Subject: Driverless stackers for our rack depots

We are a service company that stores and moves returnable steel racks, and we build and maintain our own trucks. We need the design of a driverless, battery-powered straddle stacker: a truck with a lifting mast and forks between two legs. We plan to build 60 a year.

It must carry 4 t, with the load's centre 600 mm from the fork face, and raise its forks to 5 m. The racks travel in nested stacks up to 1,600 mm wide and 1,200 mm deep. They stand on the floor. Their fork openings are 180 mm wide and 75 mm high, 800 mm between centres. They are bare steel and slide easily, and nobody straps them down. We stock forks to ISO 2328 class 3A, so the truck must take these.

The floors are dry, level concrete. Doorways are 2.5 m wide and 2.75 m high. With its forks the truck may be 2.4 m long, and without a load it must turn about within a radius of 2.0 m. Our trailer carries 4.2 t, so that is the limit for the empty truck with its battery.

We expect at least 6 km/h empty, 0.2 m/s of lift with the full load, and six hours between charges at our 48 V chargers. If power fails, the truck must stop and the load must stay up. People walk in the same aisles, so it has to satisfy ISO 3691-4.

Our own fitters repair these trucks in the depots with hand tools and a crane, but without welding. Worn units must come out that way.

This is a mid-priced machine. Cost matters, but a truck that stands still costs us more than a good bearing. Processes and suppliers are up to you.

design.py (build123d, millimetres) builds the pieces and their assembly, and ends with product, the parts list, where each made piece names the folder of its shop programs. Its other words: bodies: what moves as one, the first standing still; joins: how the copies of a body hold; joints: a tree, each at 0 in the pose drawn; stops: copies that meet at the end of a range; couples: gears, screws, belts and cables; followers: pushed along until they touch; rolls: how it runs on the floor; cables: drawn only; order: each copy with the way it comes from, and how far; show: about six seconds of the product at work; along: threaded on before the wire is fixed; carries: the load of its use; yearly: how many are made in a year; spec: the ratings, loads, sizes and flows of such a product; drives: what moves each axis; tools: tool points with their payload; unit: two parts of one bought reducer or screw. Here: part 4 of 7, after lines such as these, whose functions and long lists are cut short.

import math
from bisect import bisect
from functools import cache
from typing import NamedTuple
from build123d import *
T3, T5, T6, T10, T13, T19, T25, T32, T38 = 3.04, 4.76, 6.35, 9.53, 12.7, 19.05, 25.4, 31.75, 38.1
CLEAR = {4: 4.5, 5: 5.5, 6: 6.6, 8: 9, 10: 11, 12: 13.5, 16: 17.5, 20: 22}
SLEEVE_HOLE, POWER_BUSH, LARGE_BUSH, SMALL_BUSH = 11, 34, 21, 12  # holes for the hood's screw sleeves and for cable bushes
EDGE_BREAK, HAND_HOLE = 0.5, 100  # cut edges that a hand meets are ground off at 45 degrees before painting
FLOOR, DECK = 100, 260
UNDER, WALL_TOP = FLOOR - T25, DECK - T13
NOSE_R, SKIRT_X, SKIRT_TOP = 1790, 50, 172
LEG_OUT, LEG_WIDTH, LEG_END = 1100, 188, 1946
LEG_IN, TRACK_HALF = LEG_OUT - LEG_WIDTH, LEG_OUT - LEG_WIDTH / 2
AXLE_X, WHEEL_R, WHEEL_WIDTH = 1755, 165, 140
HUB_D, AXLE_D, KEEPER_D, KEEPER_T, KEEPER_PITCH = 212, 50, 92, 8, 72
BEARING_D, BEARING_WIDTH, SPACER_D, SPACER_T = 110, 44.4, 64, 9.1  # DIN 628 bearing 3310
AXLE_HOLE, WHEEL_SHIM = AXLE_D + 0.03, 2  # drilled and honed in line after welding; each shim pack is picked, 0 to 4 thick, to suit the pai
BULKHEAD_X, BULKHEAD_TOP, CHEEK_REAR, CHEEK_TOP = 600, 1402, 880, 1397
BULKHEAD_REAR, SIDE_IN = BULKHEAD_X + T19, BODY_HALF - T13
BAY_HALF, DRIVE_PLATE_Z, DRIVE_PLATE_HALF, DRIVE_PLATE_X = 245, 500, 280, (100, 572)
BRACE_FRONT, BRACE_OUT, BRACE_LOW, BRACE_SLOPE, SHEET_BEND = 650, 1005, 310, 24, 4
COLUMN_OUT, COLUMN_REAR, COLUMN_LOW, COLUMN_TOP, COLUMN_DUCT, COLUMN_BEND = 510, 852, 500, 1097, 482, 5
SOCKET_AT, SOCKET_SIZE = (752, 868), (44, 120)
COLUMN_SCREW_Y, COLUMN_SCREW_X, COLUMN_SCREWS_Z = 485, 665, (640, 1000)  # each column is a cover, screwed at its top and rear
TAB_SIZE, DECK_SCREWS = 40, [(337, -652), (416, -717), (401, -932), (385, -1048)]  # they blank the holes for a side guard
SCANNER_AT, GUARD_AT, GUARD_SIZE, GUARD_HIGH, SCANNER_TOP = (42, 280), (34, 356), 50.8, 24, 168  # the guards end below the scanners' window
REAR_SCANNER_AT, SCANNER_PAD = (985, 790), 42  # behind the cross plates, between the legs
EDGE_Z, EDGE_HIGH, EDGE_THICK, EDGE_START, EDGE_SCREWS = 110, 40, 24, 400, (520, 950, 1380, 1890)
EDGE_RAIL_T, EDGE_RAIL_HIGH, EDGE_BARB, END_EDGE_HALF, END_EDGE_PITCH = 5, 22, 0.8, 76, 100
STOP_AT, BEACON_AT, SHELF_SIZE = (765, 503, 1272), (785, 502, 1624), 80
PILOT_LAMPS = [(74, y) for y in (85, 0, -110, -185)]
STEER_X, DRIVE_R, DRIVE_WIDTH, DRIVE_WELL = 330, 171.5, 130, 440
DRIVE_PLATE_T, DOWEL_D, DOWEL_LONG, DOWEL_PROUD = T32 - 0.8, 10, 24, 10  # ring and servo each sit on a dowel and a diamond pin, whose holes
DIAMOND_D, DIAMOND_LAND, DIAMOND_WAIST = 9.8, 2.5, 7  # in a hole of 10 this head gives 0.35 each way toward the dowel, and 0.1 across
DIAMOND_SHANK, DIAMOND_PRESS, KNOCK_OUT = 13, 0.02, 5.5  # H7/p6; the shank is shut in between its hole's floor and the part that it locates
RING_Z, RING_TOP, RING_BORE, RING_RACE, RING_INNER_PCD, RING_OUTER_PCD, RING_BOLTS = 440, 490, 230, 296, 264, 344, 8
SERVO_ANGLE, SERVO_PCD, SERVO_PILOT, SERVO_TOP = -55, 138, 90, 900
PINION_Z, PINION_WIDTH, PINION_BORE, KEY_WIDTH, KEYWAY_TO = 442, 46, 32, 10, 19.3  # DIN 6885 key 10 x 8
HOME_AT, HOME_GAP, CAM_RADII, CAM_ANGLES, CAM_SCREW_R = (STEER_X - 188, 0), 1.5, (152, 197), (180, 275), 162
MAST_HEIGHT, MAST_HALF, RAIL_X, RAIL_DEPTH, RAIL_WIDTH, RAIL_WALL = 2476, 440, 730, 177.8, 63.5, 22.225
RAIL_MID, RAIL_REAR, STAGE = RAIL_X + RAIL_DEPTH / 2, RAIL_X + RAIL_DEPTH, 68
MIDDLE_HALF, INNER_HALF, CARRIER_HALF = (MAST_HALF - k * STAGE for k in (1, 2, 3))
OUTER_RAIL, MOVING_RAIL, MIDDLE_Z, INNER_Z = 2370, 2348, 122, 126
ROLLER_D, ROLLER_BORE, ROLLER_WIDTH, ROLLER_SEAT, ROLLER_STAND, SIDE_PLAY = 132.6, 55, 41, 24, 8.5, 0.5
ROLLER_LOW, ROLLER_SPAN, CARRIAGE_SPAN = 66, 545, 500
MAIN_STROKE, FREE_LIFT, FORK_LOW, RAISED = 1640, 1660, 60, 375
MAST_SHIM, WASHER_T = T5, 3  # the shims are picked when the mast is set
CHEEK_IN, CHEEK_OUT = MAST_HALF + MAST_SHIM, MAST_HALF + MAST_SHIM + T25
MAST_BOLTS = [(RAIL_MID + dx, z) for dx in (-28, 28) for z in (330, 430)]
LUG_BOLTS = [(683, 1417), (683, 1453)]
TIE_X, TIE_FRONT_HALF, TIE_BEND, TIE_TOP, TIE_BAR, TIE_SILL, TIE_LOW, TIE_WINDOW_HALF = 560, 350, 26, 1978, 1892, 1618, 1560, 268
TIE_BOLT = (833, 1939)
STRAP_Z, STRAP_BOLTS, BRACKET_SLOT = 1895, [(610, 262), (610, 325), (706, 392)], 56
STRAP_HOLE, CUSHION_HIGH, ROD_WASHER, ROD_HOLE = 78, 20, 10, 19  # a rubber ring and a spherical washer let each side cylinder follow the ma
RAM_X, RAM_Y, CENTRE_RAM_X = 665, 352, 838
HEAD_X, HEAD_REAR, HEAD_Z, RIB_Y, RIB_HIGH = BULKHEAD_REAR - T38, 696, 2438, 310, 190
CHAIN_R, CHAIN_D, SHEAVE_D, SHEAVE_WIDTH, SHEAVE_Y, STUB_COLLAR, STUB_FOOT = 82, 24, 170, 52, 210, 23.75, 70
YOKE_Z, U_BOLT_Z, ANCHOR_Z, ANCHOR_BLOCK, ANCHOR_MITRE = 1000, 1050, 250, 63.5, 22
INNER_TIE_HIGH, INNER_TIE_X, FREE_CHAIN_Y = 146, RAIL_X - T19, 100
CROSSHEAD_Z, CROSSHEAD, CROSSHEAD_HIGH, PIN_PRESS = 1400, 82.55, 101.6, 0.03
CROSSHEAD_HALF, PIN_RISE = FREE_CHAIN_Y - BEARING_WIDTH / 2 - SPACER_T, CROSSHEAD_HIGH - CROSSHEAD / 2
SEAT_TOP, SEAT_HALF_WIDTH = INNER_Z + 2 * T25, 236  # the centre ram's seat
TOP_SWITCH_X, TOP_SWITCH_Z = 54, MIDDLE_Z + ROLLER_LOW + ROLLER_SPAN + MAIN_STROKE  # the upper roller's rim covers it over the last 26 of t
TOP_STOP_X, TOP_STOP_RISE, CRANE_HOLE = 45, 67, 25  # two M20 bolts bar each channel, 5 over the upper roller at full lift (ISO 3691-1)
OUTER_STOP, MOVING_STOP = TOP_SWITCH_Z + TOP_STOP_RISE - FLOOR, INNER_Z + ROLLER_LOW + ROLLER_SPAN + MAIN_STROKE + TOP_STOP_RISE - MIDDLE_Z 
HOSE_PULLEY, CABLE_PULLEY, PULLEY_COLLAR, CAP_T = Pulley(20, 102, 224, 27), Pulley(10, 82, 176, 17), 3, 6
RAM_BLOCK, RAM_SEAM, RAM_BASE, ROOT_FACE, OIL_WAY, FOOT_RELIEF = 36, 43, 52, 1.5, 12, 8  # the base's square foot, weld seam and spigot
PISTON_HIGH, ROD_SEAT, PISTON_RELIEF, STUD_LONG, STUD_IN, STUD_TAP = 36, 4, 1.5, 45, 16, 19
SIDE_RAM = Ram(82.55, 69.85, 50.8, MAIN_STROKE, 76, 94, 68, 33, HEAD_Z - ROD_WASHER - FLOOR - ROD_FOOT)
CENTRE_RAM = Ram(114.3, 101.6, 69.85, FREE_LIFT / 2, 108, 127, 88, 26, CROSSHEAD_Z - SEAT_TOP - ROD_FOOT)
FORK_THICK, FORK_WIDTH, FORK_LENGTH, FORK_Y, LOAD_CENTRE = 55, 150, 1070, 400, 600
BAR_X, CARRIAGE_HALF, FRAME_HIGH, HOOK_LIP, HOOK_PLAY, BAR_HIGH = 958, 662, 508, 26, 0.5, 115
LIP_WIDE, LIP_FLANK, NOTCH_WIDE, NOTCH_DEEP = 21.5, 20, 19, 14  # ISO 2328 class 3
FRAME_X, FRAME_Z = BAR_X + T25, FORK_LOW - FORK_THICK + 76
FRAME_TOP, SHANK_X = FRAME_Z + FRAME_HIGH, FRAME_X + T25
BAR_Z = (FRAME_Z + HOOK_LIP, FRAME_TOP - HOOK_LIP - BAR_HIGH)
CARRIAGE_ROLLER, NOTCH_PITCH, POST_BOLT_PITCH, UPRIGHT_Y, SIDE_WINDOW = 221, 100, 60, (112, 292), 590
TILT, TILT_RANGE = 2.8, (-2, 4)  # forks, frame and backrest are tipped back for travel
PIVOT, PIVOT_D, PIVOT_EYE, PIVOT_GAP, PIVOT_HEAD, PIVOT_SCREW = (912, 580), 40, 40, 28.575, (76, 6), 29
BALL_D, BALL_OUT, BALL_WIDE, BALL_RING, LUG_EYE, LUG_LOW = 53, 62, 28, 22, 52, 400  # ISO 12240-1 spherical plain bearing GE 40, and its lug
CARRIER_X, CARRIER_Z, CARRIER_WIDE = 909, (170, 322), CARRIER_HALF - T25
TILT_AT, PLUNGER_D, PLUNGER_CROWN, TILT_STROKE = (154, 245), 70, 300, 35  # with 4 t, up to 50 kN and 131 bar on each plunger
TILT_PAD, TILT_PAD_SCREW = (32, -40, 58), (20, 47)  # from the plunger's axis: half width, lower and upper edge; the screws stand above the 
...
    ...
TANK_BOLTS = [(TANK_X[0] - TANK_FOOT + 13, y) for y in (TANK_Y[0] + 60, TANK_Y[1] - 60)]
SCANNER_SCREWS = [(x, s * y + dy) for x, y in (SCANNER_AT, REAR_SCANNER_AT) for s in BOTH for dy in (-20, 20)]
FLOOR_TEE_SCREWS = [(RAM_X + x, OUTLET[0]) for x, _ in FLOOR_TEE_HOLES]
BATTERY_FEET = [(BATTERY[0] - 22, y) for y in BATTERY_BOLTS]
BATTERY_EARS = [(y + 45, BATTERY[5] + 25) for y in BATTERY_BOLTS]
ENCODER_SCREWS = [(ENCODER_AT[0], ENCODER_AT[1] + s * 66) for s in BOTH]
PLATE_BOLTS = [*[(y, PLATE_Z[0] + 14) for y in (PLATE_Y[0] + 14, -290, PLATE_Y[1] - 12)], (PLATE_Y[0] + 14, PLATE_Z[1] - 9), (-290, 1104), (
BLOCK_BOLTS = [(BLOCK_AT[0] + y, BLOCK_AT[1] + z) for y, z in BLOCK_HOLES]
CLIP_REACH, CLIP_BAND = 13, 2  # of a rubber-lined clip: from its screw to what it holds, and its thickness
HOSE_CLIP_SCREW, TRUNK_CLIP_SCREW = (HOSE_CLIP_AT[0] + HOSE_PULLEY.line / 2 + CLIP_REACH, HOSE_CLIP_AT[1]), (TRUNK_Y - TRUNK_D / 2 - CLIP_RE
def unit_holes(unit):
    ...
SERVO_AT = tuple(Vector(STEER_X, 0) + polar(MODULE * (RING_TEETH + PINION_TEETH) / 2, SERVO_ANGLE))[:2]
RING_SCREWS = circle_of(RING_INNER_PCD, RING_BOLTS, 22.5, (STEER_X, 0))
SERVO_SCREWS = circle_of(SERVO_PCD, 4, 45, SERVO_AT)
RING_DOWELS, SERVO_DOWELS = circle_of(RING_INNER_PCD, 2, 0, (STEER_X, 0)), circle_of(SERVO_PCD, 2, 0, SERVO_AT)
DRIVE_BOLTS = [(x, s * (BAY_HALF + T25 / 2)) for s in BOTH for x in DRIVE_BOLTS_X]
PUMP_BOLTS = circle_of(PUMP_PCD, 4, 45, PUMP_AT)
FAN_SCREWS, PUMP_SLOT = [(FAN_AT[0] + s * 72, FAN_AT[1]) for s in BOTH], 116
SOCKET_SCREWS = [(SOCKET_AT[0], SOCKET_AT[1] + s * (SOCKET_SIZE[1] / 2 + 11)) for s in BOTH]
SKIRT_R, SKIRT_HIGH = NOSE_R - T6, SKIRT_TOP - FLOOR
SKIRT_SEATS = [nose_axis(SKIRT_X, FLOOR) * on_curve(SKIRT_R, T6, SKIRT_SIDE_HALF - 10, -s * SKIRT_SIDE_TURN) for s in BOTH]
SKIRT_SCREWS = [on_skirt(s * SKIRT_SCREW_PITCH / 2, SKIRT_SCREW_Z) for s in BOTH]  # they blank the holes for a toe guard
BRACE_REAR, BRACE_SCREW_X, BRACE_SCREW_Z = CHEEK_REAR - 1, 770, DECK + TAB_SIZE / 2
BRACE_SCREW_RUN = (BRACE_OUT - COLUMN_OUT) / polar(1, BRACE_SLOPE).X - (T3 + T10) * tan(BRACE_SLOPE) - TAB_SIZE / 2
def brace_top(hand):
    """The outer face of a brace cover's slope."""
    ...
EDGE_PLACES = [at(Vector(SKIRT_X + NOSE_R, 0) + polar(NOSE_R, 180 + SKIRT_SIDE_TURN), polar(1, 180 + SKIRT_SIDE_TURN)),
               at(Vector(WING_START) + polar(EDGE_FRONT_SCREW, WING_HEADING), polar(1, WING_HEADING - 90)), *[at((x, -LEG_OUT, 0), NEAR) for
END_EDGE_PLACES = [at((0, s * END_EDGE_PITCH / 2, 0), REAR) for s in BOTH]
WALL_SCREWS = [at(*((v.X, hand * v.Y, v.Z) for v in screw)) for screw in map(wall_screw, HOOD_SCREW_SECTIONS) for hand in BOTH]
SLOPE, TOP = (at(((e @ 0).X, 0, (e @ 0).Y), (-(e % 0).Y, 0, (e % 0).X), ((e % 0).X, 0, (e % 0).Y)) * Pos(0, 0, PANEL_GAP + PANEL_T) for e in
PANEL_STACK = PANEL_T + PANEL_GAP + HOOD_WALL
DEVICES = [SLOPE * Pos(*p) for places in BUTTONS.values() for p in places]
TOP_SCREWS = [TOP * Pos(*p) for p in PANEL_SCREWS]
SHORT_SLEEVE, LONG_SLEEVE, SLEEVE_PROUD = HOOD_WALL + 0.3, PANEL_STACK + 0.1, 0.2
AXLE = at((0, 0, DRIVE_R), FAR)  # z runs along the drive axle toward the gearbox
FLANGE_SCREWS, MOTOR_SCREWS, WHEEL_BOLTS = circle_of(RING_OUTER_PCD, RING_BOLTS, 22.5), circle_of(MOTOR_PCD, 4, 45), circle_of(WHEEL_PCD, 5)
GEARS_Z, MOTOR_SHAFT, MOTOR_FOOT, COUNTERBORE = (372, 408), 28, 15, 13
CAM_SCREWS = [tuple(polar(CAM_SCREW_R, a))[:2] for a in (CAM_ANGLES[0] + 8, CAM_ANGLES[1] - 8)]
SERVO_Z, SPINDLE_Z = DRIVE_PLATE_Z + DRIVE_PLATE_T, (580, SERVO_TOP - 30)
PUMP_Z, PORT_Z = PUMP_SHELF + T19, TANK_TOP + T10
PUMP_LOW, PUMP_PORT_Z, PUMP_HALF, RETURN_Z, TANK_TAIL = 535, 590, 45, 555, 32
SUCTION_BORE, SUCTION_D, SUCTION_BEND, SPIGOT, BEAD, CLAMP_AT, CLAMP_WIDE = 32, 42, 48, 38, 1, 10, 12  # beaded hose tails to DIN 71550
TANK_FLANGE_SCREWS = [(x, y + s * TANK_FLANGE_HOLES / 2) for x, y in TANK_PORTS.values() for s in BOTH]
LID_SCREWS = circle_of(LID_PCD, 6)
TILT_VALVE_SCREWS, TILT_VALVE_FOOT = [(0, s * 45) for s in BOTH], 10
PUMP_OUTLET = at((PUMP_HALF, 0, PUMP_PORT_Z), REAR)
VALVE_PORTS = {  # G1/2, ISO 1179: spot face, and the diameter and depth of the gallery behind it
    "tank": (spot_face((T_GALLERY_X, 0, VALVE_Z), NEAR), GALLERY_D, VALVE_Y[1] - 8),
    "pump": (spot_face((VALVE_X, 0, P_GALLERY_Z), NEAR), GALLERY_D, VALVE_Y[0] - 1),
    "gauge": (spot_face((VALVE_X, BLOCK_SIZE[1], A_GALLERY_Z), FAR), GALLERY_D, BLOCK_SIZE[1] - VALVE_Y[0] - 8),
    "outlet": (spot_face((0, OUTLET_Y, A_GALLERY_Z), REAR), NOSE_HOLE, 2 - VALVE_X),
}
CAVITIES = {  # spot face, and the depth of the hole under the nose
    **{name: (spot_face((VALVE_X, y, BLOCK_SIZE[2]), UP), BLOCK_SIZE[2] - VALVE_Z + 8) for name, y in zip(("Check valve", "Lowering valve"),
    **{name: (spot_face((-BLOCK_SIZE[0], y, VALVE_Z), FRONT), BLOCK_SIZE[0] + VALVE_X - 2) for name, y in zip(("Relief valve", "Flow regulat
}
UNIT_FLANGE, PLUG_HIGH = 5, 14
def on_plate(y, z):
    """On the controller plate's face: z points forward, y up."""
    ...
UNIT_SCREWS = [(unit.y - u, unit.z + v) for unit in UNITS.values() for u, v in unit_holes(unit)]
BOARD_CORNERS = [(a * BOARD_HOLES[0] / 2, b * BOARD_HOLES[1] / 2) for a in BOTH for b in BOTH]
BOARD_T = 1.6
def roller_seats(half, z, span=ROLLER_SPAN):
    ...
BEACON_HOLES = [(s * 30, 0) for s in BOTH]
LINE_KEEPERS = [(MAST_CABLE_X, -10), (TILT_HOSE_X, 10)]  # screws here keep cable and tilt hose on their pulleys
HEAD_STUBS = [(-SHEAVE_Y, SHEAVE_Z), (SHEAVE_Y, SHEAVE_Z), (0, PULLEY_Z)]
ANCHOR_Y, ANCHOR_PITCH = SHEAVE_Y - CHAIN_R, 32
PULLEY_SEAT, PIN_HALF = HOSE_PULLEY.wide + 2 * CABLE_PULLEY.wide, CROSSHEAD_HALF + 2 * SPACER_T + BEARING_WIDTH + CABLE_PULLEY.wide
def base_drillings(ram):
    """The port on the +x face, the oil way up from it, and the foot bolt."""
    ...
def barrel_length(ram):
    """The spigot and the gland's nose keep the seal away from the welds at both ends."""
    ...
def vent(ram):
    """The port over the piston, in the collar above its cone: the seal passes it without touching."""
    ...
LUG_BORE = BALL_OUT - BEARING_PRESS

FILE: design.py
def make_pivot_lug():
    """Hangs the fork frame on its pivot, level with the forks' upper hooks."""
    x, z = PIVOT
    with BuildPart() as lug:
        with BuildSketch():
            outline((BAR_X, LUG_LOW), (BAR_X, z + LUG_EYE, 35), (x - LUG_EYE, z + LUG_EYE, 48), (x - LUG_EYE, z - 25, 40), (BAR_X - 22, LUG_LOW))
            holes(LUG_BORE, PIVOT)
        extrude(amount=T25)
    return lug.part


def make_pivot_ball():
    with BuildPart() as ring:
        Sphere(BALL_D / 2)
        rod(BALL_OUT, -BALL_WIDE / 2, BALL_WIDE / 2, mode=Mode.INTERSECT)
        bore(PIVOT_D, -BALL_WIDE, BALL_WIDE)
    return ring.part


def make_pivot_ring():
    r, half = BALL_OUT / 2, BALL_RING / 2
    with BuildPart() as ring:
        spin((0, -half), (r - 1, -half), (r, 1 - half), (r, half - 1), (r - 1, half), (0, half))
        Sphere(BALL_D / 2 + 0.05, mode=CUT)
    return ring.part


TILT_HOLES = [(a * TILT_BOLTS[0] / 2, b * TILT_BOLTS[1] / 2) for a in BOTH for b in BOTH]


def make_carrier_plate():
    """Joins the roller plates under the shelf, and takes the tilt cylinders."""
    (y, z), (stop_y, stop_z) = TILT_AT, TILT_STOP_AT
    with BuildPart() as plate:
        with BuildSketch():
            panel(-CARRIER_WIDE, CARRIER_WIDE, *CARRIER_Z)
            holes(PLUNGER_D + 3, (-y, z), (y, z))
            holes(12, *[(s * y + u, z + v) for s in BOTH for u, v in TILT_HOLES])
            holes(TILT_STOP_HOLE, (-stop_y, stop_z), (stop_y, stop_z))
        extrude(amount=T25)
    return plate.part


def plunger_tip(angle):
    """The x of a plunger's crown where it holds the frame at that tilt."""
    way = polar(1, angle)
    return PIVOT[0] + PLUNGER_CROWN + (BAR_X - T6 - PIVOT[0] - PLUNGER_CROWN + (PIVOT[1] - TILT_AT[1]) * way.Y) / way.X


PLUNGER_FOOT, PLUNGER_COLLAR = 13 - TILT_LONG, 6
PLUNGER_LONG = math.floor(2 * (plunger_tip(TILT_RANGE[0]) - CARRIER_X - PLUNGER_FOOT)) / 2
PLUNGER_OUT = plunger_tip(TILT) - CARRIER_X - PLUNGER_FOOT - PLUNGER_LONG


def make_tilt_cylinder():
    """Its flange lies on z = 0, and y is up. Single acting: the forks' weight pushes the plunger back."""
    wide, high, thick = TILT_FLANGE
    with BuildPart() as body:
        rod(TILT_BODY, -TILT_LONG, 0)
        block(-wide / 2, wide / 2, -high / 2, high / 2, -thick, 0, 10)
        rod(14, 30, TILT_PORT[1], at((0, 0, -TILT_PORT[0]), FAR))
        bore(PLUNGER_D + 0.1, PLUNGER_FOOT, 0)
        bore(PLUNGER_D + 5, PLUNGER_FOOT, PLUNGER_FOOT + PLUNGER_COLLAR + TILT_STROKE)
        bore(CLEAR[12], -thick, 0, *TILT_HOLES)
    return body.part


def make_tilt_plunger():
    with BuildPart() as plunger:
        rod(PLUNGER_D, 0, PLUNGER_LONG + 1)
        with Locations((0, 0, PLUNGER_LONG - PLUNGER_CROWN)):
            Sphere(PLUNGER_CROWN, rotation=(0, 90, 0), mode=Mode.INTERSECT)
        rod(PLUNGER_D + 4.8, 0, PLUNGER_COLLAR)
    return plunger.part


TILT_PAD_HOLES = [(s * TILT_PAD_SCREW[0], TILT_PAD_SCREW[1]) for s in BOTH]


def make_tilt_pad():
    """Screwed on over the seam between bar and upright, which is ground flush there."""
    half, low, top = TILT_PAD
    with BuildPart() as pad:
        with BuildSketch():
            panel(-half, half, low, top, 8)
            holes(CLEAR[6], *TILT_PAD_HOLES)
        extrude(amount=T6)
    return pad.part


STOP_THREAD = 22


def make_tilt_stop():
    """ISO 7379, 20 x M16; its shoulder ends on z = 0."""
    with BuildPart() as screw:
        spin((0, 0), (10, 0), (10, TILT_STOP_LONG), (15, TILT_STOP_LONG), (15, TILT_STOP_LONG + 13), (14, TILT_STOP_LONG + 14), (0, TILT_STOP_LONG + 14))
        hexagon(10, TILT_STOP_LONG + 7, TILT_STOP_LONG + 14, mode=CUT)
        shank(16, STOP_THREAD)
    return screw.part


def make_fork_upright():
    """Doubles the frame between its bars, from a plunger's pad up to a pivot."""
    with BuildPart() as plate:
        with BuildSketch():
            panel(*UPRIGHT_Y, BAR_Z[0] + BAR_HIGH, BAR_Z[1])
            holes(6, *[(TILT_AT[0] + u, TILT_AT[1] + v) for u, v in TILT_PAD_HOLES])
        extrude(amount=T25)
    return plate.part


LOAD_SWITCH_HOLES = [(0, s * 26) for s in BOTH]


def make_fork_bar():
    with BuildPart() as bar:
        with BuildSketch():
            panel(-CARRIAGE_HALF, CARRIAGE_HALF, 0, BAR_HIGH)
            holes(16, *[(s * TILT_STOP_AT[0], TILT_STOP_AT[1] - BAR_Z[0]) for s in BOTH])
        extrude(amount=T25)
        tapped(12, 26, *[at((s * CARRIAGE_HALF, (BAR_HIGH + k * POST_BOLT_PITCH) / 2, T25 / 2), (s, 0, 0)) for s in BOTH for k in BOTH])
        tapped(5, 14, *[at((y, 0, T25 / 2), NEAR) for _, y in LOAD_SWITCH_HOLES])
        chamfer(cut_edges(bar, T25), EDGE_BREAK)
    return bar.part


def make_fork_frame():
    """Its upper and lower edges are the lips that the forks hook over, with their flanks toward the mast."""
    flank = T25 - LIP_WIDE
    with BuildPart() as plate:
        with BuildSketch():
            panel(-CARRIAGE_HALF, CARRIAGE_HALF, FRAME_Z, FRAME_TOP)
            for y0, y1 in ((-SIDE_WINDOW, 8 - UPRIGHT_Y[1]), (-UPRIGHT_Y[0] - 8, UPRIGHT_Y[0] + 8), (UPRIGHT_Y[1] - 8, SIDE_WINDOW)):
                panel(y0, y1, BAR_Z[0] + BAR_HIGH - 8, BAR_Z[1] + 8, 20, mode=CUT)
            for y in (s * k * NOTCH_PITCH for s in BOTH for k in range(2, 6)):
                panel(y - NOTCH_WIDE / 2, y + NOTCH_WIDE / 2, FRAME_TOP - NOTCH_DEEP, FRAME_TOP + 1, mode=CUT)
        extrude(amount=T25)
        with BuildSketch(Plane.YZ):
            outline((FRAME_TOP, 0), (FRAME_TOP, flank), (FRAME_TOP - flank / tan(LIP_FLANK), 0))
            outline((FRAME_Z, 0), (FRAME_Z + flank / tan(LIP_FLANK), 0), (FRAME_Z, flank))
        extrude(amount=CARRIAGE_HALF, both=True, mode=CUT)
        chamfer(cut_edges(plate, T25).group_by(Axis.Z)[-1], EDGE_BREAK)
    return plate.part


SHELF_SCREWS = [(x + s * 19, y + s * 26) for x, y, _ in SHELF_UNITS.values() for s in BOTH]


def make_carriage_shelf():
    """Takes the free-lift chains' clevises and carries the sensors; its tongue reaches into the fork frame's window."""
    rear = CARRIER_X + T25 + 9
    with BuildPart() as plate:
        with BuildSketch():
            corners = [(rear + 32, 45, 10), (rear, 75), (rear, CARRIER_WIDE), (CARRIER_X - 33, CARRIER_WIDE), (CARRIER_X - 33, 110), (CARRIER_X, 45)]
            outline(*[(x, -y, *r) for x, y, *r in corners[::-1]], *corners)
            holes(20, *[(CENTRE_RAM_X + CHAIN_R, s * FREE_CHAIN_Y) for s in BOTH])
            holes(5, *SHELF_SCREWS)
        extrude(amount=T25)
    return plate.part


FORK_FACE, LATCH_X, HOOK_TOP = SHANK_X + FORK_THICK, SHANK_X - LIP_WIDE / 2, FRAME_TOP + 41
FORK_TIP = FORK_FACE + FORK_LENGTH


def make_fork():
    low, throat, half = FORK_LOW - FORK_THICK, SHANK_X - LIP_WIDE - HOOK_PLAY, FORK_WIDTH / 2
    finger, back = throat - 16 * tan(LIP_FLANK), throat - 26
    with BuildPart() as fork:
        with BuildSketch(Plane.XZ):
            outline((SHANK_X, low, 38), (SHANK_X + 520, low), (FORK_TIP, FORK_LOW - 18), (FORK_TIP, FORK_LOW), (FORK_FACE, FORK_LOW, 22), (FORK_FACE, HOOK_TOP + 5), (FORK_FACE - 22, HOOK_TOP + 25),
                    (SHANK_X, HOOK_TOP + 25))
            outline((SHANK_X, FRAME_TOP), (throat, FRAME_TOP), (finger, FRAME_TOP - 16), (back, FRAME_TOP - 16), (back, HOOK_TOP, 10), (SHANK_X, HOOK_TOP))
            outline((SHANK_X, FRAME_Z - HOOK_PLAY), (throat, FRAME_Z - HOOK_PLAY), (finger, FRAME_Z - HOOK_PLAY + 16), (back, FRAME_Z - HOOK_PLAY + 16), (back, FRAME_Z - 36, 10), (SHANK_X, FRAME_Z - 36))
        extrude(amount=half, both=True)
        block(900, FORK_TIP, -half, half, 0, 700, 30, mode=Mode.INTERSECT)
        bore(18, FRAME_TOP, HOOK_TOP, (LATCH_X, 0))
        block(SHANK_X + 24, FORK_TIP - 60, -half, 8 - half, FORK_LOW - 14, FORK_LOW - 5, mode=CUT)  # groove for the tip sensor's lead
        block(FORK_TIP - 60, FORK_TIP, -half, 22 - half, FORK_LOW - 14, FORK_LOW - 4, mode=CUT)
    return fork.part


def make_fork_latch():
    with BuildPart() as pin:
        spin((0, FRAME_TOP - 12), (8, FRAME_TOP - 12), (9, FRAME_TOP - 11), (9, HOOK_TOP), (10, HOOK_TOP), (10, HOOK_TOP + 34, 3), (0, HOOK_TOP + 34))
    return pin.part


def make_tip_sensor():
    with BuildPart() as sensor:
        block(-60, -24, 4, 22, -14, -4)
    return sensor.part


POST_BOLTS = [(BAR_X + T25 / 2, z + (BAR_HIGH + k * POST_BOLT_PITCH) / 2) for z in BAR_Z for k in BOTH]


POST_SCREWS = [(POST_X + POST_SCREW_X, z) for z in POST_SCREWS_Z]


def make_backrest_post():
    with BuildPart() as post:
        with BuildSketch():
            outline((POST_X, POST_LOW, 4), (POST_X + POST_WIDTH, POST_LOW, 4), (POST_X + POST_WIDTH, POST_TOP, 15), (POST_X, POST_TOP, 15))
            holes(CLEAR[12], *POST_BOLTS)
            holes(6, *POST_SCREWS, WIRE_AT[::2])
        extrude(amount=T13)
        chamfer(cut_edges(post, T13), EDGE_BREAK)
    return post.part


BACKREST = Pos(POST_X + POST_WIDTH - 6, 0)  # the rails' rear face


def make_backrest_rail():
    with BuildPart() as rail:
        block(-T13 / 2, T13 / 2, -T25, T25, -CARRIAGE_HALF, CARRIAGE_HALF)
    return rail.part


def make_backrest_slat():
    with BuildPart() as slat:
        block(-T6 / 2, T6 / 2, -T19, T19, BACKREST_RAILS[0] - 15, BACKREST_RAILS[-1] + 15)
    return slat.part


def shelf_unit(high, rear=25):
    block(-25, 25, -32, 32, 0, 5, 4)
    block(-25, rear, -19, 19, 5, high, 4)
    bore(CLEAR[5], 0, 5, *[(s * 19, s * 26) for s in BOTH])


CAMERA_PLUG = Pos(-14, 8, 70)


def make_pallet_camera():
    with BuildPart() as camera:
        shelf_unit(70)
        rod(26, 25, 40, at((0, 0, 48), REAR))
        rod(12, 0, PORT_HIGH, CAMERA_PLUG)
    return camera.part


BOX_HIGH, BOX_REAR, BOX_TRUNK, PORT_HIGH, TRUNK_PORT_HIGH = 125, 9, (-13, -7), 12, 20
BOX_PORTS = [at((BOX_REAR, 0, 20 + k * PORT_PITCH), REAR) for k in range(5)]


def make_junction_box():
    with BuildPart() as box:
        shelf_unit(BOX_HIGH, BOX_REAR)
        rod(12, 0, PORT_HIGH, *BOX_PORTS)
        rod(23, BOX_HIGH, BOX_HIGH + TRUNK_PORT_HIGH, BOX_TRUNK)
    return box.part


TEE_HIGH, TEE_INLET, TEE_OUTLETS = 44, (-5, 12), [at((12, s * 9, 13), REAR) for s in BOTH]


def make_tilt_tee():
    with BuildPart() as tee:
        shelf_unit(TEE_HIGH - 14, 12)
        rod(13, TEE_HIGH - 14, TEE_HIGH, TEE_INLET)
        rod(12, 0, PORT_HIGH, *TEE_OUTLETS)
    return tee.part


TILT_SENSOR_PLUG = at((-12, -9, -15), FRONT)


def make_tilt_sensor():
    """Hangs from the upper fork bar at z = 0."""
    with BuildPart() as sensor:
        block(-12, 12, -32, 32, -5, 0, 4)
        block(-12, 12, -19, 19, -24, -5, 4)
        bore(CLEAR[5], -5, 0, *LOAD_SWITCH_HOLES)
        rod(12, 0, 6, TILT_SENSOR_PLUG)
    return sensor.part


LOAD_SWITCH_X, LOAD_SWITCH_PLUG = BAR_X + T25 / 2, (-22, 0)


def make_load_switch():
    """Hangs from the lower fork bar at z = 0; its plunger passes under the frame."""
    (wide, low, top), reach = LOAD_PAD, FORK_FACE + LOAD_PAD_PROUD - LOAD_SWITCH_X
    with BuildPart() as switch:
        block(-12, 12, -32, 32, -5, 0, 4)
        block(-32, 12, -19, 19, -50, -5, 4)
        bore(CLEAR[5], -5, 0, *LOAD_SWITCH_HOLES)
        rod(14, 12, reach - 3, at((0, 0, FRAME_Z - 10 - BAR_Z[0]), REAR))
        block(reach - 3, reach, -wide / 2, wide / 2, low - BAR_Z[0], top - BAR_Z[0])
        rod(12, -5, PORT_HIGH - 5, LOAD_SWITCH_PLUG)
    return switch.part


ENCODER_NOZZLE, ENCODER_PLUG = (at((WIRE_AT[1] - ENCODER_AT[0], 0, z), FAR) for z in (WIRE_AT[0] - CHEEK_REAR - T25, 14))


def make_height_encoder():
    """On the cross plate, outside the carriage's width: z to the rear, y up."""
    with BuildPart() as encoder:
        block(-16, 16, -76, 76, 0, 5, 5)
        block(-38, 38, -55, 55, 0, 54, 24)
        rod(12, 40, 68, ENCODER_NOZZLE, ENCODER_PLUG)
        bore(CLEAR[6], 0, 5, *[(0, z - ENCODER_AT[1]) for _, z in ENCODER_SCREWS])
    return encoder.part


def make_wire_eye():
    with BuildPart() as eye:
        hexagon(10, 0, 14)
        rod(6, -12, 0)
        rod(8, 14, 30)
    return eye.part


# ================================================================ sensor arm
ARM_UNDER, POST_HEAD = ARM_TOP - T6, MAST_HEIGHT - LASER_HIGH - T6
ARM_BOX_HOLES, ARM_BOX_HIGH, ARM_TRUNK = [(s * 35, s * 40) for s in BOTH], 30, (0, 50)
ARM_BOX_PORTS = [(s * PORT_PITCH / 2, k * PORT_PITCH - 51) for k in range(4) for s in BOTH]
ARM_BOX_SCREWS = [(ARM_BOX[0] + x, ARM_BOX[1] - y) for x, y in ARM_BOX_HOLES]
CAMERA_HOLES = [(CAMERA_X, s * 34) for s in BOTH]


def arm_blank():
    """The top in x and y, with a flange at the root and a tapered one at each side."""
    back, width = setback(90, ARM_BEND, T6), allowance(90, ARM_BEND, T6)
    root, edge = TIE_X - back, ARM_HALF - back
    down = lambda start, drop: start + width + drop - back
    with BuildSketch() as flat:
        half = [(ARM_NOSE, 50, 12), (ARM_SHOULDER - 12, edge - 12), (ARM_SHOULDER, edge - 12), (ARM_SHOULDER, down(edge, 28)), (ARM_SHOULDER + 65, down(edge, ARM_DEEP), 20), (root - 1, down(edge, ARM_DEEP)),
                (root - 1, edge - 1), (down(root, ARM_DEEP - 10), edge - 1)]
        outline(*[(x, -y, *r) for x, y, *r in half], *half[::-1])
        holes(CLEAR[10], *[(down(root, ARM_TOP - z), y) for y, z in ARM_BOLTS])
        holes(CLEAR[6], *[(LAMP_X + k * LAMP_HOLES / 2, s * down(edge, ARM_TOP - LAMP_Z)) for s in BOTH for k in BOTH])
        holes(6, *CAMERA_HOLES, ANTENNA_AT)
        holes(5, *ARM_BOX_SCREWS)
        holes(9, *[(LAMP_X, s * down(edge, ARM_TOP - LAMP_Z)) for s in BOTH])
        holes(13, *[(HANGER_X, s * LAMP_HOLES / 2) for s in BOTH])  # for the driver
        holes(LARGE_BUSH, (POST_AT, 0))
    return Blank(flat.face(), T6, (480, 0), [bend_at(root, -90, ARM_BEND, T6, "+x", (1 - edge, edge - 1)),
                                             *[bend_at(s * edge, -90, ARM_BEND, T6, way, (ARM_SHOULDER, root - 1)) for s, way in zip(BOTH, ("-y", "+y"))]])


def make_sensor_arm():
    with BuildPart() as arm:
        add(folded(arm_blank(), broken=True))
    return arm.part


def make_arm_box():
    with BuildPart() as box:
        block(-42, 42, -50, 50, 0, 5, 4)
        block(-28, 28, -65, 65, 0, ARM_BOX_HIGH, 4)
        bore(CLEAR[5], 0, 5, *ARM_BOX_HOLES)
        rod(12, ARM_BOX_HIGH, ARM_BOX_HIGH + PORT_HIGH, *ARM_BOX_PORTS)
        rod(23, ARM_BOX_HIGH, ARM_BOX_HIGH + TRUNK_PORT_HIGH, ARM_TRUNK)
    return box.part


def make_laser_post():
    with BuildPart() as post:
        with BuildSketch():
            RectangleRounded(POST_SIZE, POST_SIZE, 2 * POST_WALL)
            RectangleRounded(POST_SIZE - 2 * POST_WALL, POST_SIZE - 2 * POST_WALL, POST_WALL, mode=CUT)
        extrude(amount=POST_HEAD - ARM_TOP)
    return post.part


LASER_SCREWS = circle_of(LASER_PCD, 4)


def make_laser_plate():
    with BuildPart() as plate:
        with BuildSketch():
            RectangleRounded(116, 116, 14)
            holes(CLEAR[6], *LASER_SCREWS)
            holes(26, (0, 0))
        extrude(amount=T6)
        chamfer(cut_edges(plate, T6), EDGE_BREAK)
    return plate.part


def make_navigation_laser():
    with BuildPart() as laser:
        block(-56, 56, -56, 56, 0, 78, 14)
        spin((0, 78), (44, 78), (50, LASER_HIGH - 14), (52, LASER_HIGH - 14), (52, LASER_HIGH, 5), (0, LASER_HIGH))
        bore(6, 0, 14, *LASER_SCREWS)
    return laser.part


HANGER_HALF = 74


def hanger_blank():
    back = setback(90, ARM_BEND, T6)
    end = HANGER_HALF - back + allowance(90, ARM_BEND, T6) + HANGER_DEEP - back
    with BuildSketch() as flat:
        panel(-22, 22, -end, end)
        holes(CLEAR[6], *[(0, s * LAMP_HOLES / 2) for s in BOTH])
        holes(9, (0, 0))
    return Blank(flat.face(), T6, (0, 20), [bend_at(s * (HANGER_HALF - back), 90, ARM_BEND, T6, way, (-22, 22)) for s, way in zip(BOTH, ("-y", "+y"))])


def make_lamp_hanger():
    with BuildPart() as hanger:
        add(folded(hanger_blank()))
    return hanger.part


LAMP_HEAD, LAMP_FOOT = Pos(0, 0, 52) * Rot(LAMP_TILT, 0, 0), 8  # the foot is z = 0; the beam leans toward -y


def make_line_lamp():
    with BuildPart() as lamp:
        block(-66, 66, -14, 14, 0, LAMP_FOOT, 2)
        for s in BOTH:
            block(*sorted((s * 62, s * 66)), -12, 12, LAMP_FOOT, 60)
        with Locations(LAMP_HEAD):
            block(-63, 63, -25, 25, -8, 26, 12)
            for x in range(-50, 51, 20):
                block(x - 2, x + 2, -22, 22, -24, -8)
        bore(6, 0, LAMP_FOOT, *[(s * LAMP_HOLES / 2, 0) for s in BOTH])
    return lamp.part


def make_lamp_lens():
    with BuildPart() as lens:
        block(-60, 60, -22, 22, 26, 29, 11)
        spin((0, 29), (20, 29), (20, 40, 10), (0, 40), places=[(-29, 0), (29, 0)])
    return lens.part


def make_front_camera():
    """Hangs from z = 0 and looks along -x."""
    with BuildPart() as camera:
        block(-16, 16, -44, 44, -4, 0, 4)
        block(-8, 8, -12, 12, -30, -4)
        block(-32, 28, -26, 26, -98, -28, 8)
        spin((0, 30), (22, 30), (22, 52), (28, 52), (28, 78, 4), (0, 78), places=[at((0, 0, -62), FRONT)])
        bore(CLEAR[6], -4, 0, *[(0, y) for _, y in CAMERA_HOLES])
    return camera.part


def make_antenna():
    with BuildPart() as antenna:
        rod(6, -8, 0)
        rod(16, 0, 34)
        spin((0, 0), (6, 0), (4.5, 122, 3), (0, 122), places=[Pos(0, 0, 27) * Rot(0, -60, 0)])
    return antenna.part


def make_beacon():
    with BuildPart() as base:
        spin((0, 0), (43, 0), (43, 12), (39, 16), (39, 48), (0, 48))
        bore(5, 0, 12, *BEACON_HOLES)
    return base.part


def make_beacon_lens():
    with BuildPart() as lens:
        spin((0, 48), (39, 48), (36, 136, 10), (0, 136))
    return lens.part


# ================================================================ standard fasteners
HEXAGON = {8: (13, 5.3), 10: (16, 6.4), 12: (18, 7.5), 16: (24, 10), 20: (30, 12.5)}  # ISO 4017: across flats, head
SOCKET = {4: (7, 3), 5: (8.5, 4), 6: (10, 5), 8: (13, 6), 12: (18, 10), 16: (24, 14)}  # ISO 4762: head, key
BUTTON = {5: (9.5, 2.75, 3), 6: (10.5, 3.3, 4), 8: (14, 4.4, 5)}  # ISO 7380: head, height, key


def shank(d, length):
    spin((0, -length), (d / 2 - 0.6, -length), (d / 2, 0.6 - length), (d / 2, 0), (0, 0))


def make_bolt(d, length):
    af, high = HEXAGON[d]
    with BuildPart() as bolt:
        hexagon(af, 0, high)
        spin((0, 0), (af, 0), (af, high - af / 2 * tan(30)), (af / 2, high), (0, high), mode=Mode.INTERSECT)
        shank(d, length)
    return bolt.part


def make_screw(d, length):
    head, key = SOCKET[d]
    with BuildPart() as screw:
        spin((0, 0), (head / 2, 0), (head / 2, 0.9 * d), (head / 2 - 0.1 * d, d), (0, d))
        hexagon(key, 0.45 * d, d, mode=CUT)
        shank(d, length)
    return screw.part


def make_button_screw(d, length):
    head, high, key = BUTTON[d]
    with BuildPart() as screw:
        spin((0, 0), (head / 2, 0), (head / 2, 0.15 * high), (0.4 * head, 0.6 * high, d / 2), (key * 0.6, high), (0, high))
        hexagon(key, 0.4 * high, high, mode=CUT)
        shank(d, length)
    return screw.part


def make_washer(inside, outside, t):
    with BuildPart() as washer:
        rod(outside, 0, t)
        bore(inside, 0, t)
    return washer.part


def make_stud():
    """ISO 4026 M16 from z = 0 down."""
    with BuildPart() as stud:
        spin((0, -STUD_LONG), (6.5, -STUD_LONG), (8, 1.5 - STUD_LONG), (8, -1), (7, 0), (0, 0))
        hexagon(8, -10, 0, mode=CUT)
    return stud.part


def make_dowel():
    r = DOWEL_D / 2
    with BuildPart() as pin:
        spin((0, 0), (r - 1, 0), (r, 1), (r, DOWEL_LONG - 1), (r - 1, DOWEL_LONG), (0, DOWEL_LONG))
    return pin.part


def make_diamond_pin():
    """Its head, from z = 0, is relieved along x and bears on two lands across it; its round shank is pressed in with x toward the dowel."""
    r, head, land, waist = (DIAMOND_SHANK + DIAMOND_PRESS) / 2, DIAMOND_D / 2, DIAMOND_LAND / 2, DIAMOND_WAIST / 2
    corner = math.sqrt(head ** 2 - land ** 2)
    with BuildPart() as pin:
        spin((0, 0), (head - 1, 0), (head, 1), (head, DOWEL_PROUD), (r, DOWEL_PROUD), (r, DOWEL_LONG - 1), (r - 0.3, DOWEL_LONG), (0, DOWEL_LONG))
        with BuildSketch():
            outline((waist, 0), (land, -corner), (land, -r), (r, -r), (r, r), (land, r), (land, corner))
            mirror(about=Plane.YZ)
        extrude(amount=DOWEL_PROUD, mode=CUT)
    return pin.part


NUT_HIGH = {10: 8.4, 20: 18}  # ISO 4032


def make_nut(d):
    with BuildPart() as nut:
        hexagon(HEXAGON[d][0], 0, NUT_HIGH[d])
        bore(d, 0, NUT_HIGH[d])
    return nut.part


# ================================================================ places
OVER = Rot(180, 0, 0)


def up(z):
    return Pos(0, 0, z)


def pair(x, y, z):
    """On the near side, turned round, and on the far side."""
    return [Pos(x, -y, z) * Rot(0, 0, 180), Pos(x, y, z)]


def inside(frames, *places):
    return [frame * place for frame in frames for place in places]


def level(points, z, way=UP):
    return [at((x, y, z), way) for x, y in points]


def upright(points, x, way=FRONT):
    return [at((x, y, z), way) for y, z in points]


def outward(points, half):
    return [at((x, s * half, z), (0, s, 0)) for s in BOTH for x, z in points]


STEER, SERVO, CARRIAGE = Pos(STEER_X, 0), Pos(SERVO_AT) * Rot(0, 0, SERVO_ANGLE + 180), up(RAISED)
TILT_AXIS = CARRIAGE * Pos(PIVOT[0], 0, PIVOT[1])
TILTED = TILT_AXIS * Rot(0, -TILT, 0) * Pos(-PIVOT[0], 0, -PIVOT[1])
DOWELS, DIAMOND_PINS = zip(level(RING_DOWELS, DRIVE_PLATE_Z - DOWEL_PROUD), level(SERVO_DOWELS, SERVO_Z + DOWEL_PROUD, DOWN))
LOAD_AXLES, HUB_Z = outward([(AXLE_X, WHEEL_R)], LEG_IN), (LEG_WIDTH - WHEEL_WIDTH) / 2
WHEEL_BEARINGS = inside(LOAD_AXLES, up(HUB_Z), up(HUB_Z + WHEEL_WIDTH - BEARING_WIDTH))
WHEEL_SHIMS = inside(LOAD_AXLES, up(HUB_Z - WHEEL_SHIM), up(HUB_Z + WHEEL_WIDTH))
WHEEL_SPACERS = inside(LOAD_AXLES, up(HUB_Z - WHEEL_SHIM - SPACER_T), up(HUB_Z + WHEEL_WIDTH + WHEEL_SHIM))
EDGES, END_EDGES = [up(EDGE_Z), up(EDGE_Z) * OVER], [Pos(LEG_END, s * TRACK_HALF, EDGE_Z) for s in BOTH]
SCANNERS = [Pos(x, s * y, FLOOR) * Rot(0, 0, turn) for (x, y), turn in ((SCANNER_AT, 0), (REAR_SCANNER_AT, 180)) for s in BOTH]
BRACE_SCREWS = [*outward([(BRACE_SCREW_X, BRACE_SCREW_Z)], BRACE_OUT), *[brace_top(s) * Pos(BRACE_SCREW_X, -s * BRACE_SCREW_RUN) for s in BOTH]]
TABS = [*inside(WALL_SCREWS, up(-SHORT_SLEEVE - T10)), *inside(BRACE_SCREWS, up(-T3 - T10))]
NOSE_LAMP, SIDE_STOPS, BEACONS = at((SKIRT_X, 0, FLOOR + SKIRT_HIGH / 2), FRONT), pair(*STOP_AT), pair(*BEACON_AT)
DEVICE_NUTS = [*inside(DEVICES, up(-PANEL_STACK - 6)), *inside(SIDE_STOPS, up(-T6 - 6)), NOSE_LAMP * up(-T6 - 6.02) * Rot(0, 0, 30)]
BLOCK, BOARD, SOCKET_PLACE = Pos(BULKHEAD_X, *BLOCK_AT), on_plate(*BOARD_AT) * up(BOARD_STAND), side(-COLUMN_OUT) * Pos(SOCKET_AT)
BLOCK_PORTS = {name: BLOCK * place for name, (place, *_) in {**VALVE_PORTS, **CAVITIES}.items()}

ISOLATOR_SEAT, LID_RING = at((BULKHEAD_X, *ISOLATOR[:2]), FRONT, NEAR), at((TANK_X[0], *LID_AT), FRONT)
LID, DRAIN = LID_RING * up(T10 + GASKET_T - GASKET_SQUEEZE), at((*DRAIN_AT, TANK_LOW), DOWN)
HOSE_CLIP, TRUNK_CLIP, TRUNK_X = at((BULKHEAD_REAR, *HOSE_CLIP_SCREW), REAR), at((TIE_X, *TRUNK_CLIP_SCREW), FRONT), TIE_X - CLIP_BAND - TRUNK_D / 2
LEAD_CLIP = at(Vector(TIE_X, -TIE_FRONT_HALF, LEAD_CLIP_AT[1]) + polar(setback(45, TIE_BEND, T13) + LEAD_CLIP_AT[0], -45), polar(1, -135)) * Rot(0, 0, 45)
COLUMN_SCREWS = [at(point, way, (0, s, 0)) for s in BOTH for point, way in (((COLUMN_SCREW_X, s * COLUMN_SCREW_Y, COLUMN_TOP), UP), *[((COLUMN_REAR, s * COLUMN_SCREW_Y, z), REAR) for z in COLUMN_SCREWS_Z])]
SUCTION, TILT_VALVE = Pos(TANK_PORTS["suction"]), Pos(PUMP_AT) * PUMP_OUTLET
HOSE_CLAMPS = [SUCTION * at((0, 0, PORT_Z + TANK_FLANGE[2] + CLAMP_AT), UP, FRONT), at((PUMP_AT[0] - PUMP_HALF - CLAMP_AT, PUMP_AT[1], PUMP_PORT_Z), FRONT, UP)]

SIDE_RAMS, CENTRE = [Pos(RAM_X, s * RAM_Y, FLOOR) * Rot(0, 0, -s * 90) for s in BOTH], Pos(CENTRE_RAM_X, 0, SEAT_TOP) * Rot(0, 0, 180)
SIDE_TOPS, CENTRE_TOP = inside(SIDE_RAMS, up(RAM_SEAM + barrel_length(SIDE_RAM))), CENTRE * up(RAM_SEAM + barrel_length(CENTRE_RAM))
SIDE_PISTONS, CENTRE_PISTON = inside(SIDE_RAMS, up(RAM_BASE)), CENTRE * up(RAM_BASE + RAISED / 2)
ROD_WASHERS = level([(RAM_X, s * RAM_Y) for s in BOTH], HEAD_Z - ROD_WASHER)
STUDS = [*inside([*SIDE_PISTONS, CENTRE_PISTON], up(PISTON_HIGH - ROD_SEAT + STUD_LONG - STUD_IN)), Pos(CENTRE_RAM_X, 0, CROSSHEAD_Z + RAISED / 2 + STUD_IN)]
LEAK_ELBOWS = [*inside(SIDE_TOPS, vent(SIDE_RAM)), *[at((*point, PORT_Z), UP, way) for point, way in zip(LEAK_PORTS, (NEAR, FAR, FAR))]]
BREATHER, TILT_ELBOWS = CENTRE_TOP * vent(CENTRE_RAM), [at((BULKHEAD_X, *TILT_COUPLINGS[0]), FRONT, NEAR), at((RAIL_X, *TILT_COUPLINGS[1]), REAR, FAR)]
RAM_PORTS = [*inside(SIDE_RAMS, base_drillings(SIDE_RAM)[0][0]), CENTRE * base_drillings(CENTRE_RAM)[0][0]]
CROSSHEAD_AT = CROSSHEAD_Z + PIN_RISE + RAISED / 2
CROSSHEAD_AXIS, PIN_ENDS = at((CENTRE_RAM_X, 0, CROSSHEAD_AT), NEAR), outward([(CENTRE_RAM_X, CROSSHEAD_AT)], CROSSHEAD_HALF)
*HEAD_SEATS, PULLEY_STUB = upright(HEAD_STUBS, HEAD_X + T38, REAR)
PIN_SPACERS = inside(PIN_ENDS, up(0), up(SPACER_T + BEARING_WIDTH))
SHEAVES = [*inside(HEAD_SEATS, up(STUB_COLLAR)), *inside(PIN_ENDS, up(SPACER_T))]
PULLEYS = [*[PULLEY_STUB * up(PULLEY_COLLAR + HOSE_PULLEY.wide + k * CABLE_PULLEY.wide) for k in (0, 1)], *inside(PIN_ENDS, up(BEARING_WIDTH + 2 * SPACER_T))]
CAPS = [*inside(HEAD_SEATS, up(STUB_COLLAR + BEARING_WIDTH)), PULLEY_STUB * up(PULLEY_COLLAR + PULLEY_SEAT), *inside(PIN_ENDS, up(PIN_HALF - CROSSHEAD_HALF)), SERVO * up(PINION_Z) * OVER]
ROLLER_STUBS = [*roller_seats(MIDDLE_HALF, MIDDLE_Z + ROLLER_LOW), *roller_seats(INNER_HALF, INNER_Z + ROLLER_LOW), *roller_seats(CARRIER_HALF, CARRIAGE_ROLLER + RAISED, CARRIAGE_SPAN)]
ROLLERS = inside(ROLLER_STUBS, up(ROLLER_STAND))
TOP_STOPS = [place for half, z in ((MAST_HALF, FLOOR + OUTER_STOP), (MIDDLE_HALF, MIDDLE_Z + MOVING_STOP), (INNER_HALF, INNER_Z + MOVING_STOP))
             for place in outward([(RAIL_MID + s * TOP_STOP_X, z) for s in BOTH], half)]
ANCHORS = [*inside(pair(RAM_X, ANCHOR_Y, ANCHOR_Z + ANCHOR_BLOCK), Rot(0, 0, 90)), *pair(CENTRE_RAM_X - CHAIN_R, FREE_CHAIN_Y, YOKE_Z + T25)]
LOCK_NUTS = [place * up(-thick - NUT_HIGH[20]) for place, thick in zip(ANCHORS, (ANCHOR_BLOCK, ANCHOR_BLOCK, T25, T25))]
CLEVISES = [*inside(pair(RAM_X, SHEAVE_Y + CHAIN_R, STRAP_Z + T25), Rot(0, 0, 90)), *pair(CENTRE_RAM_X + CHAIN_R, FREE_CHAIN_Y, SHELF_TOP + RAISED)]
LUG_Y = CARRIER_WIDE - PIVOT_GAP / 2
PIVOT_PINS, PIVOT_BALLS, PIVOT_RINGS = (inside([frame], *outward([PIVOT], y)) for frame, y in ((CARRIAGE, CARRIER_WIDE - PIVOT_GAP - T13), (CARRIAGE, LUG_Y), (TILTED, LUG_Y)))
TILT_RAMS = inside([CARRIAGE], *upright([(s * TILT_AT[0], TILT_AT[1]) for s in BOTH], CARRIER_X, REAR))
TILT_STOPS = inside([TILTED], *upright([(s * TILT_STOP_AT[0], TILT_STOP_AT[1]) for s in BOTH], BAR_X))
FORKS = [TILTED * Pos(0, s * FORK_Y) for s in BOTH]
ON_SHELF = {name: CARRIAGE * Pos(x, y, SHELF_TOP) * Rot(0, 0, turn) for name, (x, y, turn) in SHELF_UNITS.items()}
ARM_BOX_SEAT, (LOAD_SWITCH, TILT_SENSOR) = Pos(*ARM_BOX, ARM_UNDER) * OVER, (TILTED * Pos(LOAD_SWITCH_X, 0, z) for z in BAR_Z)
ENCODER, WIRE_EYE = at((CHEEK_REAR + T25, *ENCODER_AT), REAR), TILTED * at((WIRE_AT[0], CARRIAGE_HALF + T13, WIRE_AT[2]), FAR)
LAMPS = [at((LAMP_X, -ARM_HALF, LAMP_Z), NEAR), at((LAMP_X, ARM_HALF, LAMP_Z), FAR, FRONT), at((HANGER_X, 0, ARM_UNDER - HANGER_DEEP), DOWN, FAR)]
TOP_SWITCHES = [at((RAIL_MID - s * TOP_SWITCH_X, s * MAST_HALF, TOP_SWITCH_Z), (0, s, 0)) for s in BOTH]
PROXIMITY = [Pos(*HOME_AT, RING_TOP + T5 + HOME_GAP), *inside(TOP_SWITCHES, up(1 - RAIL_WALL))]
PILOTS = [SLOPE * Pos(p) for p in PILOT_LAMPS]
THIN_NUTS = [Pos(*HOME_AT, SERVO_Z), *TOP_SWITCHES, *inside(PILOTS, up(-PANEL_STACK - 4))]
LARGE_BUSHES = [*upright(SIGNAL_DUCTS + LEAK_DUCTS, BULKHEAD_REAR, REAR), *upright([(s * ENCODER_DUCT[0], ENCODER_DUCT[1]) for s in BOTH], CHEEK_REAR + T25, REAR), at((POST_AT, 0, ARM_UNDER), DOWN)]
GLAND_SEATS = [*upright(MAST_GLANDS[:1], BULKHEAD_REAR, REAR), *upright(MAST_GLANDS[1:], INNER_TIE_X)]
SMALL_BUSHES = pair(STOP_AT[0], COLUMN_DUCT, COLUMN_TOP)

FIXINGS = {  # what each set of screws holds: their size, and their heads' places
    "axles": ("Screw M8x20", inside(LOAD_AXLES, *[Pos(s * KEEPER_PITCH / 2, 0, -KEEPER_T) * OVER for s in BOTH])),
    "axle plugs": ("Button screw M8x12", inside(LOAD_AXLES, up(LEG_WIDTH))),
    "columns": ("Button screw M6x16", COLUMN_SCREWS),
    "edges": ("Button screw M5x12", inside([*inside(EDGES, *EDGE_PLACES), *inside(END_EDGES, *END_EDGE_PLACES)], up(EDGE_RAIL_T))),
    "skirts": ("Button screw M8x12", inside(SKIRT_SEATS, *SKIRT_SCREWS)),
    "hood sides": ("Button screw M8x16", inside(WALL_SCREWS, up(SLEEVE_PROUD))),
    "hood top": ("Button screw M8x20", inside(TOP_SCREWS, up(SLEEVE_PROUD))),
    "brace covers": ("Button screw M8x12", BRACE_SCREWS),
    "decks": ("Button screw M8x12", level([(x, -s * y) for s in BOTH for x, y in DECK_SCREWS], DECK)),
    "gear ring": ("Screw M12x55", inside([STEER], *level(FLANGE_SCREWS, RING_TOP - COUNTERBORE))),
    "home cam": ("Button screw M5x12", inside([STEER], *level(CAM_SCREWS, RING_TOP + T5))),
    "slewing ring": ("Screw M12x50", level(RING_SCREWS, SERVO_Z)),
    "drive plate": ("Screw M12x55", level(DRIVE_BOLTS, SERVO_Z)),
    "motor": ("Screw M8x30", inside([STEER], *level(MOTOR_SCREWS, RING_Z + MOTOR_FOOT))),
    "wheel": ("Bolt M12x40", inside([STEER * AXLE], *level(WHEEL_BOLTS, 32, DOWN))),
    "servo": ("Screw M8x30", level(SERVO_SCREWS, SERVO_Z + 12)),
    "caps": ("Bolt M12x25", inside(CAPS, up(CAP_T))),
    "battery feet": ("Bolt M12x25", level(BATTERY_FEET, FLOOR + 8)),
    "battery ears": ("Bolt M12x25", upright(BATTERY_EARS, BULKHEAD_X - 8)),
    "tank": ("Screw M8x20", level(TANK_BOLTS, FLOOR + T3)),
    "tank lugs": ("Screw M8x30", upright(TANK_LUGS, BULKHEAD_X - T13)),
    "tilt valve": ("Screw M8x20", inside([TILT_VALVE], *level(TILT_VALVE_SCREWS, TILT_VALVE_FOOT))),
    "tank flanges": ("Screw M6x16", level(TANK_FLANGE_SCREWS, PORT_Z + TANK_FLANGE[2])),
    "lid": ("Screw M6x20", inside([LID], *level(LID_SCREWS, T10))),
    "floor tee": ("Screw M6x16", level(FLOOR_TEE_SCREWS, FLOOR + 6)),
    "clips": ("Button screw M6x10", inside([HOSE_CLIP, TRUNK_CLIP, LEAD_CLIP], up(CLIP_BAND))),
    "isolator": ("Screw M6x14", inside([ISOLATOR_SEAT], *level(unit_holes(ISOLATOR), UNIT_FLANGE))),
    "pump": ("Bolt M10x30", level(PUMP_BOLTS, PUMP_Z + 15)),
    "valve block": ("Screw M8x90", upright(BLOCK_BOLTS, BULKHEAD_X - BLOCK_SIZE[0])),
    "fan": ("Screw M6x16", level(FAN_SCREWS, PUMP_Z + 5)),
    "controller plate": ("Screw M8x20", upright(PLATE_BOLTS, PLATE_X)),
    "units": ("Screw M6x14", upright(UNIT_SCREWS, PLATE_X - UNIT_FLANGE)),
    "board": ("Screw M4x20", inside([BOARD], *level(BOARD_CORNERS, BOARD_T))),
    "socket": ("Screw M5x10", outward(SOCKET_SCREWS, COLUMN_OUT + 5)[:2]),
    "scanners": ("Screw M6x35", level(SCANNER_SCREWS, UNDER, DOWN)),
    "mast": ("Bolt M20x55", outward(MAST_BOLTS, CHEEK_OUT + WASHER_T)),
    "lugs": ("Bolt M16x45", outward(LUG_BOLTS, MAST_HALF + T19)),
    "tie": ("Bolt M10x30", outward([TIE_BOLT], MAST_HALF + T13)),
    "top stops": ("Bolt M20x50", TOP_STOPS),
    "straps": ("Bolt M12x70", level([(x, s * y) for s in BOTH for x, y in STRAP_BOLTS], STRAP_Z + 3 * T25)),
    "line keepers": ("Screw M12x50", level(LINE_KEEPERS, HEAD_Z + T25)),
    "side feet": ("Bolt M12x45", inside(SIDE_RAMS, up(-T25) * OVER)),
    "centre foot": ("Bolt M12x70", [CENTRE * up(-2 * T25) * OVER]),
    "head plate": ("Bolt M16x60", pair(RAM_X, RAM_Y, HEAD_Z + T25)),
    "tilt cylinders": ("Screw M12x35", inside(TILT_RAMS, *level(TILT_HOLES, -TILT_FLANGE[2], DOWN))),
    "tilt pads": ("Button screw M6x16", inside([TILTED], *upright([(s * TILT_AT[0] + u, TILT_AT[1] + v) for s in BOTH for u, v in TILT_PAD_HOLES], BAR_X - T6))),
